**Background**

Offices and meeting rooms keep a small table that is moved several times a day: beside a desk, as a laptop table, or as an extra place at a meeting. We need a pedestal table on castors that one person can push to its place and park by foot. It is middle-priced contract furniture: cost matters, but it must last for years. We expect to sell 300 a year.

**Goals**

- The top is 900 x 700 mm, as in our room plans. Its surface is 760 mm above the floor, within 5 mm, level with our desks.
- The top has a cherry look and survives hot cups, spills and daily wiping. The base is dark.
- Seen from the short ends the top looks thin: an edge of 10 mm at most.
- Sitters need knee room. Between 150 and 650 mm above the floor there is only the pedestal, at most 100 mm across.
- The table parks with foot brakes, at least two of them within reach however it was pushed.

**Constraints**

- The base, with its castors and brakes in any position, stays within a circle of 1,100 mm.
- Two people lift it over stairs: 30 kg at most.
- It is rolled with 500 N spread on the top, over door thresholds and floors that are not quite flat.
- Someone leaning on it with 200 N, 50 mm inside any edge, corners included, must not tip it, however the castors stand.
- Now and then a person perches on the middle of a short end: 1,000 N, 100 mm inside the edge. The table is then parked. It must neither tip nor stay bent, on the same floors.
- It must not rock on a flat floor: all wheels touch one plane within 1 mm.
- Indoor use only. The choice of processes and suppliers is open.

The designer's answer:

### What could tip it or bend it

The loads are small but sit far out. A person perching puts 1,000 N at 350 mm from the centre, so the pedestal and its joint to the top see 350 N m. Leaning on a corner is the tipping case. Rolling with 500 N on an uneven floor is the castor case, since only three castors may touch.

I expect a mass of about 26 kg, or 254 N, and use that below.

### How many castors, and how far out

The table tips about the line between two neighbouring castors. That line moves inward when the wheels swing towards the centre, by the castor's trail of 22 mm. The brake pedal reaches 75 mm from the stem, so the 1,100 mm circle allows stems at 475 mm at most.

- **Three castors** at 475 mm put the line at 475/2 - 22 = 215 mm. Perching then tips the table whichever way the base is turned.
- **Four** at 475 mm put it at 314 mm, which would work.
- **Five** at only 420 mm put it at 420 x cos 36° - 22 = 318 mm.

I choose five. They cost one more arm and castor than four, but the arms end 55 mm nearer the column for the same stability. One arm lies along the top's length.

### A top that is thick where it works and thin where it shows

A 10 mm sheet of compact laminate would give the thin edge directly. Between the mounting plate's edge and the perching person there are 225 mm of free top. Over the full width, such a sheet sags about 7 mm there; a 30 mm MDF core sags less than 1 mm.

So the top is 31.6 mm thick: 30 mm of MDF between two 0.8 mm high-pressure laminates. Both short ends are undercut over 50 mm in a shallow convex curve, leaving a 7 mm lip. The bending stress at the plate's edge is 225 N m x 6 / (700 x 31.6²) = 1.9 MPa over the full width, and under 6 MPa if only a third of the width works.

Cherry veneer would need lacquer and would mark under hot cups, so the face is a printed laminate. The plain laminate below balances it against warping. Strips of the face laminate cover the long edges; the undercut ends are sealed and painted black.

### Joining the top to the column

An 8 mm S355 plate, 250 mm square, is welded to the column's head. Four M6 screws on a 200 mm square go into metal inserts in the core. When someone perches, the top pivots on the plate's near edge and the two far screws each pull 1000 x 225 / 225 / 2 = 500 N. I estimate that an insert holds about 2,100 N, to be tested. The screws have 16 mm of thread in the inserts.

The insert's flange lies level with the underside, so the screw clamps steel against metal and its preload does not creep away in the board.

Across the plate at the weld's toe the stress averages 83 MPa: 2,000 N on the near edge, 92 mm away, over a width of 208 mm. The peak beside the column is higher, an estimated 140 MPa. A 6 mm plate of mild steel would see 1.8 times that, more than its 235 MPa. The sides are waisted by 25 mm, which saves 0.7 kg.

### The hub where five arms meet

Column and arms are of S355, and the column is a 60 x 3 mm tube. Bending alone gives it 350 N m / 7.3 cm³ = 48 MPa. Its size comes from the arms: five arms 30 mm wide need a tube of at least 51 mm, or they run into each other. On 60 mm a vee of 6 mm is left between neighbours, and one weld bead serves both.

The arms are 50 x 30 x 1.5 mm box tube set on edge; laid flat they would not fit round the column. Their tops are 126 mm above the floor, so no braces intrude on the knee room.

The resultant of weight and perching person lies 350 N m / 1,254 N = 279 mm from the centre. On a flat floor, with all wheels trailing away from the person, the nearest castor touches at 398 mm and the next pair at 108 mm, so the nearest takes 1,254 x 171 / 290 = 740 N. At the column's face this is 740 x 368 mm = 272 N m, or 90 MPa in the arm. Beside the beads I estimate peaks of up to 170 MPa.

An 8 mm disc is welded into the column's foot, level with the arms' lower walls, and keeps the tube round.

### Holding a castor in a thin tube

With three castors touching and all trailing one way, one carries up to 754 x 362 / 760 = 360 N. A threshold can push back as hard, at floor level. A nut welded to the lower wall would leave that moment on 1.5 mm of steel. Instead an 18 mm bush passes through the lower wall and bears under the upper one, with a 7.8 mm spigot through it. The two walls share the moment as a couple 48.5 mm apart. Its seat stands 6 mm below the arm, clear of the 2 mm weld.

### What 300 a year allows

No mould or die pays at this number, so a cast base is out.

- **Panel:** pressed over size, then routed from below in one clamping. Every hole is therefore blind and opens downwards.
- **Edge strips:** glued on over size and trimmed flush.
- **Column and arms:** sawn from stock tube; the arms are then notched and drilled on a mill.
- **Plate and foot disc:** laser cut from the same 8 mm sheet. Their 20 mm centre holes take the welding jig's pins and vent the column.
- **Bushes:** turned from bar, and tapped after welding.
- **Frame:** MIG welded in a jig, then powder coated.

Castors, tube plugs, inserts, washers, screws and warning labels are bought. The castors are 60 mm twin wheels rated at 50 kg, with an M12 x 15 stem, a 12 mm swivel pin and a pedal brake on each. Their 19 mm collar is wider than the bush, so an open-end spanner passes it.

### Order of assembly

1. Weld a bush into each arm and dress the upper weld smooth.
2. Weld the disc into the column, then the arms to the column with all five castor seats held in one plane, then the plate.
3. Tap the bushes, mask the threads and coat the frame.
4. Knock in the plugs and screw in the castors with threadlocker.
5. Press and rout the panel, glue and trim the strips, bevel the laminate's edges, paint the ends, and drive the inserts with epoxy.
6. Screw the top to the plate, dry, at 4 N m.
7. Stick a warning label on the top at each short end.

### Check against the brief

- **Top 900 x 700 mm, surface at 760 mm:** met as drawn.
- **Cherry look, dark base:** met. Resistance to heat and spills is to be tested, on the labels too.
- **End edge:** met, 7 mm.
- **Knee room:** met. The arms end at 126 mm, the column is 60 mm across, and the lowest screw head is at 713 mm.
- **Brakes:** met after a straight push: all pedals then point one way, and at least two arms lie within 72° of it, so two pedals are within reach, their tips at most 54 mm in from the top's edge. Reach after a turn, and grip, are to be tested.
- **Floor circle:** met, 990 mm with a pedal pointing outward.
- **Mass:** met, 26.1 kg.
- **Rolling with 500 N:** to be tested. The upright load on a castor is within its rating, 360 N against 490 N. But a threshold's 360 N at the floor and the upright load, 22 mm behind the stem, together bend the castor's swivel pin with up to 360 x (65 + 22) mm = 31 N m. An 8 mm pin would see about 620 MPa, too much for plain steel; the 12 mm pin sees 620 x (8/12)³ = 184 MPa. A castor of another make must have as thick a pin, and no longer trail or pedal. At the seat the moment is 360 x (70 + 22) mm = 33 N m. Alone, the M12 thread would see about 350 MPa from it at its 9.9 mm root, so whether the tightened collar keeps this moment off it is to be tested; if not, the stem must be of stronger steel. The hub needs a test too.
- **Leaning:** met. The worst corner takes 254 x 318 / 182 = 444 N.
- **Perching, tipping:** met. At the worse end the load lies 32 mm outside the line: 32 N m against 81 N m. On an uneven floor the table first rocks onto the next castor; the 49 N m to spare allow a tilt of 49 / (1,254 x 0.76) = 5%.
- **Perching, bending:** to be tested, on a flat floor and with only three castors touching. For three I estimate 280 to 316 MPa at the hub. S235 would yield locally at 235, so column and arms are of dearer S355, which holds up to 355 MPa.
- **Wheels in one plane within 1 mm:** to be tested; it rests on the welding jig.
- **Lasting for years:** not shown. Hub welds, castors and inserts need an endurance test with daily moves over thresholds.
- **Cost:** not costed; parts and work must be priced before release.

Other weak spots remain. A perching person loads the nearest castor above its 490 N rolling rating, with up to 1,254 x 641 / 760 = 1,058 N when only three touch. So the table must not be rolled then, and the castor's standing load needs confirming, or a stronger castor must be chosen. Perching on a corner can tip the table at about 720 N. The brief asks for the middle of an end only. For now a lasting label on the top at each short end, 140 x 20 mm in anodised aluminium, warns people off the corners. Whoever ignores it can still tip the table, so this hazard stays open. Stems at 475 mm would raise the 720 N to 254 x 362 / 68 = 1,350 N, but the hub must then be worked out anew; the buyer has yet to say whether he wants that. The arms reach 87 mm beyond each long edge, so that side cannot stand tight against a wall. They are 874 mm across, so the table will not roll straight through an 800 mm door. We must ask the buyer for his door widths, and whether he accepts the gap at walls and desks; neither is settled.

The table must not be released until a frame has been tested on its castors.

design.py (build123d, millimetres) builds the pieces and their assembly, and ends with product, the parts list, where each made piece names the folder of its shop programs. Its other words: bodies: what moves as one, the first standing still; joins: how the copies of a body hold; joints: a tree, each at 0 in the pose drawn; holds_by: the pair that keeps a setting, or hand, or load; stops: copies that meet at the end of a range; rolls: how it runs on the floor; order: each copy with the way it comes from, and how far; show: about six seconds of the product at work; along: threaded on before the wire is fixed; carries: the load of its use; yearly: how many are made in a year; spec: the ratings, loads, sizes and flows of such a product.

FILE: design.py
"""Pedestal table: a laminated top on a welded five-arm steel base with braked castors."""
import math

from build123d import *


# Top: face sheet, core and backing sheet are pressed over size and routed as one panel, which is then edged
TOP_L, TOP_W, HEIGHT = 900, 700, 760
CORE_T = 30
LAMINATE = 0.8  # high-pressure laminate
ARRIS = 0.4  # bevel that takes the sharpness off the laminate's edges
LIP = 7  # height of the short edges above the undercut
UNDERCUT_L, UNDERCUT_R = 50, 150  # length and radius of the convex undercut
TOP_T = CORE_T + 2 * LAMINATE
PANEL_W = TOP_W - 2 * LAMINATE  # between the edge strips
FLAT_L = TOP_L - 2 * UNDERCUT_L  # of the underside

# Fixing of the top
SCREW_PITCH = 200  # four M6 screws on a square
PILOT_D, PILOT_DEEP = 9, 23  # for M6 x 20 screw-in inserts
SEAT_D = 14.5  # counterbore, as deep as an insert's flange is thick: it stops the insert level with the underside
PLATE_SIDE, PLATE_T, PLATE_R = 250, 8, 20  # mounting plate
WAIST_L, WAIST_DEEP = 160, 25  # an arc out of each side, where the plate carries little
PLATE_HOLE = 8  # clears M6, as wide as the plate is thick
PLATE_VENT = 20  # in plate and foot disc: takes the welding jig's centre pins and vents the column
WAIST_R = (WAIST_L**2 / 4 + WAIST_DEEP**2) / (2 * WAIST_DEEP)
WAIST_AT = PLATE_SIDE / 2 - WAIST_DEEP + WAIST_R

# Frame
COLUMN_D = 60
COLUMN_WALL = 3
FOOT_PLAY = 0.4  # a disc let flush into the bore, behind the arms' lower walls, keeps the hub round
COLUMN_LAND = 4  # the column stands below the arms and takes their lower beads
ARMS = 5  # evenly spaced, with one along the top's length
ARM_W, ARM_H, ARM_R = 30, 50, 3
ARM_WALL = 1.5
REACH = 450  # from the column's axis to the end of an arm's tube
CASTOR_CIRCLE = 420  # radius to the castor stems
SOCKET_D, SOCKET_HOLE = 18, 18.5  # weld bush, and its hole in the arm's lower wall
SOCKET_OUT = 6  # it stands below the arm, so that the castor's seat is clear of the 2 mm bead
SPIGOT_HOLE, SPIGOT_PLAY = 8, 0.2  # its spigot is plug welded into the upper wall and dressed flush
THREAD_L, TAP_HOLE_L = 19, 26  # blind thread for the stem
SOCKET_CHAMFER = 0.5
SOCKET_L = SOCKET_OUT + ARM_H
FOOT_D = COLUMN_D - 2 * COLUMN_WALL - FOOT_PLAY
ARM_ROOT = math.sqrt(COLUMN_D**2 - ARM_W**2) / 2  # where the notch's horns meet the column

# Bought castor: hoodless twin wheel with a pedal brake
STEM_D, STEM_PITCH, STEM_L = 12, 1.75, 15  # M12 x 15 castor stem
COLLAR_AF, COLLAR_T = 19, 5  # the stem's hexagon, wider than the socket so that an open-end spanner's jaws pass it
CASTOR_H, TRAIL = 70, 22
WHEEL_D, WHEEL_W, WHEEL_EDGE = 60, 16, 5
DISH_D, DISH_DEEP = 46, 1
SPINE_D, SPINE_W, SPINE_EDGE, BOSS_L = 58, 20, 3, 36
PIN_D, PIN_L, AXLE_D, AXLE_L = 12, 30, 8, 44
RUN_PLAY = 0.2
PEDAL_W, PEDAL_T, PEDAL_L, PEDAL_NECK = 28, 5, 36, 12
PEDAL_TONGUE, PEDAL_DROOP = 20, 10  # length of the tread, and its slope when free
PIVOT_X, PIVOT_Z, PIVOT_D, PEDAL_THROW = 17, 10, 4, 20  # from the axle
TRAILS = [195, 170, 72, 172, 212]

# Bought ribbed 50 x 30 tube plugs, flanged screw-in inserts, ISO 7089 washers and ISO 4762 screws
PLUG_HEAD, PLUG_EDGE = 5, 1
PLUG_DEEP, PLUG_SKIN, RIB_H, RIB_T, RIB_PITCH, RIBS = 17, 1.6, 1.2, 0.9, 3.7, 4
RIB_GRIP = 0.05  # ribs as fitted; free, they fill a tube of 1 mm wall and fold 0.5 a side
INSERT_L, INSERT_D, INSERT_LEAD, INSERT_DRIVE = 20, 12, 3.5, 4
FLANGE_D, FLANGE_T = 14, 1.2  # the insert's flange
SCREW_D, SCREW_L, SCREW_HEAD_D, SCREW_HEAD_H, SCREW_KEY = 6, 30, 10, 6, 5
WASHER_D, WASHER_BORE, WASHER_T = 12, 6.4, 1.6

# Bought warning labels, one on the top at each short end
LABEL_L, LABEL_W, LABEL_T, LABEL_R = 140, 20, 0.3, 3
LABEL_IN = 20  # from the short edge to the label's middle

# Levels above the floor
ARM_Z = CASTOR_H + SOCKET_OUT
COLUMN_Z = ARM_Z - COLUMN_LAND
TOP_Z = HEIGHT - TOP_T
PLATE_Z = TOP_Z - PLATE_T
COLUMN_L = PLATE_Z - COLUMN_Z
AXLE_Z = WHEEL_D / 2 - CASTOR_H  # from the castor's seat

SCREWS = [(x * SCREW_PITCH / 2, y * SCREW_PITCH / 2) for x, y in ((1, 1), (-1, 1), (-1, -1), (1, -1))]
UP = (Align.CENTER, Align.CENTER, Align.MIN)
DOWN = (Align.CENTER, Align.CENTER, Align.MAX)


def top_profile():
    """The top's long side, with its underside on z = 0."""
    with BuildSketch(Plane.XZ) as profile:
        with BuildLine():
            lip = (TOP_L / 2, TOP_T - LIP)
            Polyline((FLAT_L / 2, 0), (0, 0), (0, TOP_T), (TOP_L / 2 - ARRIS, TOP_T), (TOP_L / 2, TOP_T - ARRIS), lip)
            RadiusArc(lip, (FLAT_L / 2, 0), UNDERCUT_R)
        make_face()
        mirror(about=Plane.YZ)
    return profile.sketch


def panel_layer(low, high):
    """What lies between two heights of the routed panel."""
    with BuildPart() as layer:
        extrude(top_profile(), amount=PANEL_W / 2, both=True)
        with Locations(*SCREWS):
            Cylinder(PILOT_D / 2, PILOT_DEEP, align=UP, mode=Mode.SUBTRACT)
            Cylinder(SEAT_D / 2, FLANGE_T, align=UP, mode=Mode.SUBTRACT)
        with Locations((0, 0, low)):
            Box(TOP_L, TOP_W, high - low, align=UP, mode=Mode.INTERSECT)
    return layer.part


def make_backing_sheet():
    """Its ends run out in the undercuts, without a step."""
    return panel_layer(0, LAMINATE)


def make_core():
    return panel_layer(LAMINATE, TOP_T - LAMINATE)


def make_face_sheet():
    return panel_layer(TOP_T - LAMINATE, TOP_T)


def make_edge_strip():
    """It covers all three layers of the panel; its glued side lies on y = 0."""
    with BuildPart() as strip:
        extrude(top_profile(), amount=LAMINATE, dir=(0, -1, 0))
        chamfer(strip.edges().group_by(Axis.Y)[0], ARRIS)
    return strip.part


def make_mounting_plate():
    with BuildPart() as plate:
        with BuildSketch():
            RectangleRounded(PLATE_SIDE, PLATE_SIDE, PLATE_R)
            with PolarLocations(WAIST_AT, 4):
                Circle(WAIST_R, mode=Mode.SUBTRACT)
            Circle(PLATE_VENT / 2, mode=Mode.SUBTRACT)
            with Locations(*SCREWS):
                Circle(PLATE_HOLE / 2, mode=Mode.SUBTRACT)
        extrude(amount=PLATE_T)
    return plate.part


def make_column():
    with BuildPart() as column:
        with BuildSketch():
            Circle(COLUMN_D / 2)
            Circle(COLUMN_D / 2 - COLUMN_WALL, mode=Mode.SUBTRACT)
        extrude(amount=COLUMN_L)
    return column.part


def make_foot_disc():
    with BuildPart() as disc:
        with BuildSketch():
            Circle(FOOT_D / 2)
            Circle(PLATE_VENT / 2, mode=Mode.SUBTRACT)
        extrude(amount=PLATE_T)
    return disc.part


def make_arm():
    """Along x from the column's axis, notched to sit on the column."""
    with BuildPart() as arm:
        with BuildSketch(Plane.YZ):
            RectangleRounded(ARM_W, ARM_H, ARM_R)
            offset(amount=-ARM_WALL, mode=Mode.SUBTRACT)
        extrude(amount=REACH)
        Cylinder(COLUMN_D / 2, ARM_H, mode=Mode.SUBTRACT)
        with Locations((CASTOR_CIRCLE, 0, 0)):
            Cylinder(SOCKET_HOLE / 2, ARM_H / 2, align=DOWN, mode=Mode.SUBTRACT)
            Cylinder(SPIGOT_HOLE / 2, ARM_H / 2, align=UP, mode=Mode.SUBTRACT)
    return arm.part


def make_castor_socket():
    """Weld bush through both walls of the arm: its shoulder bears under the upper one. Tapped M12; the castor's seat lies on z = 0."""
    with BuildPart() as socket:
        Cylinder(SOCKET_D / 2, SOCKET_L - ARM_WALL, align=UP)
        chamfer(socket.edges().sort_by(Axis.Z)[0], SOCKET_CHAMFER)
        Cylinder((SPIGOT_HOLE - SPIGOT_PLAY) / 2, SOCKET_L, align=UP)
        Cylinder((STEM_D - STEM_PITCH) / 2, TAP_HOLE_L, align=UP, mode=Mode.SUBTRACT)
        Cylinder(STEM_D / 2, THREAD_L, align=UP, mode=Mode.SUBTRACT)
    return socket.part


def make_arm_plug():
    """The tube's end lies on z = 0."""
    with BuildPart() as plug:
        with BuildSketch() as outline:
            RectangleRounded(ARM_H, ARM_W, ARM_R)
        extrude(amount=PLUG_HEAD)
        fillet(plug.edges().group_by(Axis.Z)[-1], PLUG_EDGE)
        with BuildSketch():
            offset(outline.sketch, -ARM_WALL - RIB_H)
        extrude(amount=-PLUG_DEEP)
        with BuildSketch(*[Plane.XY.offset(-RIB_PITCH * (k + 1)) for k in range(RIBS)]):
            offset(outline.sketch, RIB_GRIP - ARM_WALL)
        extrude(amount=RIB_T)
        with BuildSketch():
            offset(outline.sketch, -ARM_WALL - RIB_H - PLUG_SKIN)
        extrude(amount=-PLUG_DEEP, mode=Mode.SUBTRACT)
    return plug.part


def make_castor_stem():
    """The collar seats on z = 0; the body swivels on the pin below it."""
    with BuildPart() as stem:
        Cylinder(STEM_D / 2, STEM_L, align=UP)
        chamfer(stem.edges().sort_by(Axis.Z)[-1], 1)
        with BuildSketch():
            RegularPolygon(COLLAR_AF / 2, 6, major_radius=False)
        extrude(amount=-COLLAR_T)
        Cylinder(PIN_D / 2, COLLAR_T + PIN_L, align=DOWN)
    return stem.part


def make_castor_body():
    """Spine, swivel boss and axle; the ends of the slot stop the pedal."""
    with BuildPart() as body:
        with Locations(Location((TRAIL, 0, AXLE_Z), (90, 0, 0))):
            Cylinder(SPINE_D / 2, SPINE_W)
            fillet(body.edges().filter_by(GeomType.CIRCLE), SPINE_EDGE)
            Cylinder(AXLE_D / 2, AXLE_L)
        with Locations((0, 0, -COLLAR_T - RUN_PLAY)):
            Cylinder(SPINE_W / 2 - RUN_PLAY, BOSS_L, align=DOWN)
        Cylinder((PIN_D + RUN_PLAY) / 2, COLLAR_T + PIN_L, align=DOWN, mode=Mode.SUBTRACT)
        with BuildSketch(Plane.XZ):
            with Locations((TRAIL + PIVOT_X, AXLE_Z + PIVOT_Z)):
                Circle(PEDAL_T + RUN_PLAY)
                for slope in (PEDAL_DROOP, PEDAL_DROOP + PEDAL_THROW):
                    Rectangle(PEDAL_L, PEDAL_T, rotation=-slope, align=(Align.MIN, Align.CENTER))
                Circle(PIVOT_D / 2, mode=Mode.SUBTRACT)
        extrude(amount=PEDAL_NECK / 2 + RUN_PLAY, both=True, mode=Mode.SUBTRACT)
    return body.part


def make_castor_wheel():
    """Its inner side lies on z = 0."""
    with BuildPart() as wheel:
        Cylinder(WHEEL_D / 2, WHEEL_W, align=UP)
        fillet(wheel.edges().filter_by(GeomType.CIRCLE), WHEEL_EDGE)
        with Locations((0, 0, WHEEL_W)):
            Cylinder(DISH_D / 2, DISH_DEEP, align=DOWN, mode=Mode.SUBTRACT)
        Cylinder((AXLE_D + RUN_PLAY) / 2, (AXLE_L - SPINE_W) / 2, align=UP, mode=Mode.SUBTRACT)
    return wheel.part


def make_castor_pedal():
    """Along x from its pivot."""
    with BuildPart() as pedal:
        with BuildSketch():
            with Locations((PEDAL_L - PEDAL_TONGUE / 2, 0)):
                tongue = Rectangle(PEDAL_TONGUE, PEDAL_W)
            fillet(tongue.vertices().group_by(Axis.X)[-1], PEDAL_W / 2 - 1)
            Rectangle(PEDAL_L - PEDAL_TONGUE, PEDAL_NECK, align=(Align.MIN, Align.CENTER))
        extrude(amount=PEDAL_T / 2, both=True)
        Cylinder(PEDAL_T, PEDAL_NECK, rotation=(90, 0, 0))
        Cylinder((PIVOT_D + RUN_PLAY) / 2, PEDAL_NECK, rotation=(90, 0, 0), mode=Mode.SUBTRACT)
    return pedal.part


def make_insert():
    """The flange's outer face lies on z = 0; the outer thread cuts its own way into the pilot hole."""
    with BuildPart() as insert:
        Cylinder(INSERT_D / 2, INSERT_L, align=DOWN)
        Cylinder(FLANGE_D / 2, FLANGE_T, align=DOWN)
        Hole(SCREW_D / 2)
        with BuildSketch():
            RegularPolygon(SCREW_D / 2 + 0.1, 6, major_radius=False)
        extrude(amount=-INSERT_DRIVE, mode=Mode.SUBTRACT)
    return insert.part


def make_washer():
    with BuildPart() as washer:
        Cylinder(WASHER_D / 2, WASHER_T, align=UP)
        Hole(WASHER_BORE / 2)
    return washer.part


def make_screw():
    with BuildPart() as screw:
        Cylinder(SCREW_D / 2, SCREW_L, align=DOWN)
        Cylinder(SCREW_HEAD_D / 2, SCREW_HEAD_H, align=UP)
        with BuildSketch(Plane.XY.offset(SCREW_HEAD_H)):
            RegularPolygon(SCREW_KEY / 2, 6, major_radius=False)
        extrude(amount=-SCREW_HEAD_H / 2, mode=Mode.SUBTRACT)
    return screw.part


def make_warning_label():
    """Its glued side lies on z = 0."""
    with BuildPart() as label:
        with BuildSketch():
            RectangleRounded(LABEL_W, LABEL_L, LABEL_R)
        extrude(amount=LABEL_T)
    return label.part


RAYS = [Rot(0, 0, (k + 0.5) * 360 / ARMS) for k in range(ARMS)]
SEATS = [ray * Pos(CASTOR_CIRCLE, 0, CASTOR_H) for ray in RAYS]
CASTORS = [Pos(seat.position) * Rot(0, 0, way) for seat, way in zip(SEATS, TRAILS)]
WHEELS = [c * Pos(TRAIL, side * (SPINE_W / 2 + RUN_PLAY), AXLE_Z) * Rot(-90 * side, 0, 0) for c in CASTORS for side in (1, -1)]
PEDALS = [c * Pos(TRAIL + PIVOT_X, 0, AXLE_Z + PIVOT_Z) * Rot(0, PEDAL_DROOP, 0) for c in CASTORS]
FLIP = Rot(180, 0, 0)

if __name__ == "__main__":
    arm, socket, plug, strip = make_arm(), make_castor_socket(), make_arm_plug(), make_edge_strip()
    stem, body, wheel, pedal = make_castor_stem(), make_castor_body(), make_castor_wheel(), make_castor_pedal()
    insert, washer, screw, label = make_insert(), make_washer(), make_screw(), make_warning_label()
    assembly = Compound(children=[
        Pos(0, 0, COLUMN_Z) * make_column(),  # Column-1
        *[ray * Pos(0, 0, ARM_Z + ARM_H / 2) * arm for ray in RAYS],  # Arm
        *[seat * socket for seat in SEATS],  # Castor socket
        Pos(0, 0, PLATE_Z) * make_mounting_plate(),  # Mounting plate-1
        Pos(0, 0, COLUMN_Z) * make_foot_disc(),  # Foot disc-1
        *[ray * Pos(REACH, 0, ARM_Z + ARM_H / 2) * Rot(0, 90, 0) * plug for ray in RAYS],  # Arm plug
        *[seat * stem for seat in SEATS],  # Castor stem
        *[place * body for place in CASTORS],  # Castor body
        *[place * wheel for place in WHEELS],  # Castor wheel
        *[place * pedal for place in PEDALS],  # Castor pedal
        Pos(0, 0, TOP_Z) * make_core(),  # Core-1
        Pos(0, 0, TOP_Z) * make_backing_sheet(),  # Backing sheet-1
        *[Rot(0, 0, turn) * Pos(0, -PANEL_W / 2, TOP_Z) * strip for turn in (0, 180)],  # Edge strip
        Pos(0, 0, TOP_Z) * make_face_sheet(),  # Face sheet-1
        *[Pos(x, y, TOP_Z) * FLIP * insert for x, y in SCREWS],  # Insert
        *[Pos(x, y, PLATE_Z) * FLIP * washer for x, y in SCREWS],  # Washer
        *[Pos(x, y, PLATE_Z - WASHER_T) * FLIP * screw for x, y in SCREWS],  # Screw
        *[Rot(0, 0, turn) * Pos(TOP_L / 2 - LABEL_IN, 0, HEIGHT) * label for turn in (0, 180)],  # Warning label
    ])


def copies(name, count):
    return [f"{name}-{n + 1}" for n in range(count)]


def along(place, x=0, y=0, z=0):
    """That direction of a placed piece, in the product's frame."""
    return list((place * Pos(x, y, z)).position - place.position)


STEEL = {"material": "mild steel S235", "finish": "#1c2523 paint"}  # powder coat, put on the welded frame
S355 = {**STEEL, "material": "structural steel S355"}
CASTOR = {"bought": "hoodless twin-wheel castor 60, M12 x 15, 12 mm swivel pin, brake, 50 kg", "material": "pa6", "finish": "black plastic"}
EACH = range(1, ARMS + 1)
ABOVE, BELOW = [0, 0, 1], [0, 0, -1]
WORKING_LOAD, LEANING_LOAD, LEANING_INSET = 500, 200, 50  # newtons spread on the top; newtons at a corner, so far inside it
PERCHING_LOAD, PERCHING_INSET = 1000, 100  # newtons of someone who perches on an end, so far inside its edge

product = {
    "name": "Pedestal table on five castors",
    "yearly": 300,
    "pieces": {
        "Column": {"folder": "column", **S355},
        "Arm": {"folder": "arm", **S355},
        "Castor socket": {"folder": "castor_socket", **STEEL,
                          "threads": [{"male": False, "d": STEM_D, "pitch": STEM_PITCH, "from": [0, 0, 0], "to": [0, 0, THREAD_L]}]},
        "Mounting plate": {"folder": "mounting_plate", **S355},
        "Foot disc": {"folder": "foot_disc", **S355},
        "Core": {"folder": "core", "material": "MDF", "finish": "black paint"},  # only the two undercut ends are sanded, sealed and painted
        "Face sheet": {"folder": "face_sheet", "material": "phenolic laminate", "finish": "cherry"},  # a printed decor, not wood
        "Edge strip": {"folder": "edge_strip", "material": "phenolic laminate", "finish": "cherry"},  # the same decor
        "Backing sheet": {"folder": "backing_sheet", "material": "phenolic laminate", "finish": "brown plastic"},
        "Arm plug": {"bought": "tube end plug for tube 50 x 30 x 1-2.5", "material": "polyethylene", "finish": "black plastic", "grams": 9.5},
        "Castor stem": {**CASTOR, "material": "zinc steel", "finish": "blackened steel", "grams": 55,  # black-passivated zinc
                        "threads": [{"male": True, "d": STEM_D, "pitch": STEM_PITCH, "from": [0, 0, 0], "to": [0, 0, STEM_L]}]},
        "Castor body": {**CASTOR, "grams": 43},  # its steel axle is drawn as part of it
        "Castor wheel": {**CASTOR, "grams": 25},
        "Castor pedal": {**CASTOR, "grams": 5},
        "Insert": {"bought": "screw-in insert nut M6 x 20, with flange, hexagon drive", "material": "zinc alloy", "finish": "zinc", "grams": 3.3,
                   "threads": [{"male": False, "d": SCREW_D, "pitch": 1, "from": [0, 0, -INSERT_L], "to": [0, 0, -INSERT_DRIVE]},
                               {"male": True, "d": INSERT_D, "pitch": -INSERT_LEAD, "from": [0, 0, -FLANGE_T], "to": [0, 0, -INSERT_L]}]},
        "Washer": {"bought": "ISO7089 M6"},
        "Screw": {"bought": "ISO4762 M6x30", "finish": "zinc steel"},  # dry, 4 N m; the preload closes between plate and flange
        "Warning label": {"bought": "self-adhesive warning label 140 x 20 x 0.3, anodised", "material": "aluminium", "finish": "black paint", "grams": 2.3},  # bright letters on black: do not sit on the corners, the table tips
    },
    "bodies": {
        "frame": ["Column-1"],
        **{f"castor {n}": [f"Castor body-{n}"] for n in EACH},
        **{f"pedal {n}": [f"Castor pedal-{n}"] for n in EACH},
        **{f"wheel {n + 1}": [f"Castor wheel-{n + 1}"] for n in range(len(WHEELS))},
    },
    "joins": [
        *[[f"Arm-{n}", "Column-1", "weld"] for n in EACH],  # MIG in a five-way jig: fillets above and below, one bead in each vee for both neighbours; no bead is drawn
        *[[f"Castor socket-{n}", f"Arm-{n}", "weld"] for n in EACH],  # MIG, both from outside: a 2 mm fillet below; on top a plug weld, dressed smooth but drawn as a seam
        ["Mounting plate-1", "Column-1", "weld"],  # 3 mm MIG fillet all round; the plate sits on the sawn end
        ["Foot disc-1", "Column-1", "weld"],  # MIG, round the seam on the tube's end
        *[[f"Arm plug-{n}", f"Arm-{n}", "press"] for n in EACH],
        *[[f"Castor stem-{n}", f"Castor socket-{n}", "glue"] for n in EACH],  # medium threadlocker
        *[[insert, "Core-1", "glue"] for insert in copies("Insert", len(SCREWS))],  # driven down to the flange with epoxy on the outer thread
        *[[sheet, "Core-1", "glue"] for sheet in ("Face sheet-1", "Backing sheet-1", *copies("Edge strip", 2))],
        *[[label, "Face sheet-1", "glue"] for label in copies("Warning label", 2)],  # self-adhesive
    ],
    "joints": [
        *[{"name": f"swivel {n}", "type": "hinge", "on": "frame", "moves": f"castor {n}", "at": list(place.position), "axis": ABOVE}
          for n, place in enumerate(CASTORS, 1)],
        *[{"name": f"spin {n + 1}", "type": "hinge", "on": f"castor {n // 2 + 1}", "moves": f"wheel {n + 1}",
           "at": list(place.position), "axis": along(CASTORS[n // 2], y=1)} for n, place in enumerate(WHEELS)],
        # Pressed down, a pedal locks both its wheels; that lock and its detent are inside the bought unit and undrawn
        *[{"name": f"brake {n}", "type": "hinge", "on": f"castor {n}", "moves": f"pedal {n}", "at": list(place.position), "axis": along(place, y=1),
           "range": [0, PEDAL_THROW], "holds_by": [f"Castor pedal-{n}", f"Castor body-{n}"]} for n, place in enumerate(PEDALS, 1)],
    ],
    "stops": [{"joint": f"brake {n}", "at": end, "between": [f"Castor pedal-{n}", f"Castor body-{n}"]} for n in EACH for end in (0, PEDAL_THROW)],
    "rolls": {"along": [1, 0, 0], "wheels": [[f"spin {n + 1}", f"Castor wheel-{n + 1}"] for n in range(len(WHEELS))]},

    "order": [
        *[{"group": f"arm {n}", "steps": [{"put": [f"Arm-{n}"]}, {"put": [f"Castor socket-{n}"], "from": BELOW, "travel": 60}]} for n in EACH],
        {"put": ["Column-1"]},
        {"put": ["Foot disc-1"], "from": BELOW, "travel": 30},
        *[{"put": [f"@arm {n}"], "from": along(ray, x=1), "travel": 40} for n, ray in enumerate(RAYS, 1)],
        {"put": ["Mounting plate-1"], "from": ABOVE, "travel": 30},
        *[{"put": [f"Arm plug-{n}"], "from": along(ray, x=1), "travel": 30} for n, ray in enumerate(RAYS, 1)],
        *[{"put": [f"Castor stem-{n}", f"Castor body-{n}", f"Castor pedal-{n}", f"Castor wheel-{2 * n - 1}", f"Castor wheel-{2 * n}"],
           "from": BELOW, "travel": 30} for n in EACH],
        {"group": "top", "steps": [
            {"put": ["Core-1"]},
            {"put": ["Backing sheet-1"], "from": BELOW, "travel": 30},
            {"put": ["Face sheet-1"], "from": ABOVE, "travel": 30},  # the three are pressed over size, then routed together
            {"put": ["Edge strip-1"], "from": [0, -1, 0], "travel": 30},
            {"put": ["Edge strip-2"], "from": [0, 1, 0], "travel": 30},  # glued on over size, then trimmed flush; the ends are painted last
            {"put": copies("Insert", len(SCREWS)), "from": BELOW, "travel": 30}]},
        {"put": ["@top"], "from": ABOVE, "travel": 60},
        {"put": copies("Washer", len(SCREWS)), "from": BELOW, "travel": 30},
        {"put": copies("Screw", len(SCREWS)), "from": BELOW, "travel": 30},
        {"put": copies("Warning label", 2), "from": ABOVE, "travel": 30},
    ],
    "show": [
        {"move": {f"swivel {n}": 180 - way for n, way in enumerate(TRAILS, 1)}, "seconds": 1.2},
        {"move": {"roll": 400}, "seconds": 2.5},
        {"move": {f"brake {n}": PEDAL_THROW for n in EACH}, "seconds": 1},
        {"move": {f"brake {n}": 0 for n in EACH}, "seconds": 1},
    ],
    # Loads lie on the face sheet, which is glued all over and passes them straight to the core
    "carries": [{"on": ["Core-1"], "newtons": WORKING_LOAD}],
    "spec": {"size": [None, None, HEIGHT + LABEL_T],  # the labels stand on the surface
             "loads": [{"on": "Core-1", "newtons": LEANING_LOAD, "way": BELOW, "at": [LEANING_INSET - TOP_L / 2, TOP_W / 2 - LEANING_INSET, HEIGHT - LAMINATE]},
                       {"on": "Core-1", "newtons": PERCHING_LOAD, "way": BELOW, "at": [PERCHING_INSET - TOP_L / 2, 0, HEIGHT - LAMINATE]}]},
}
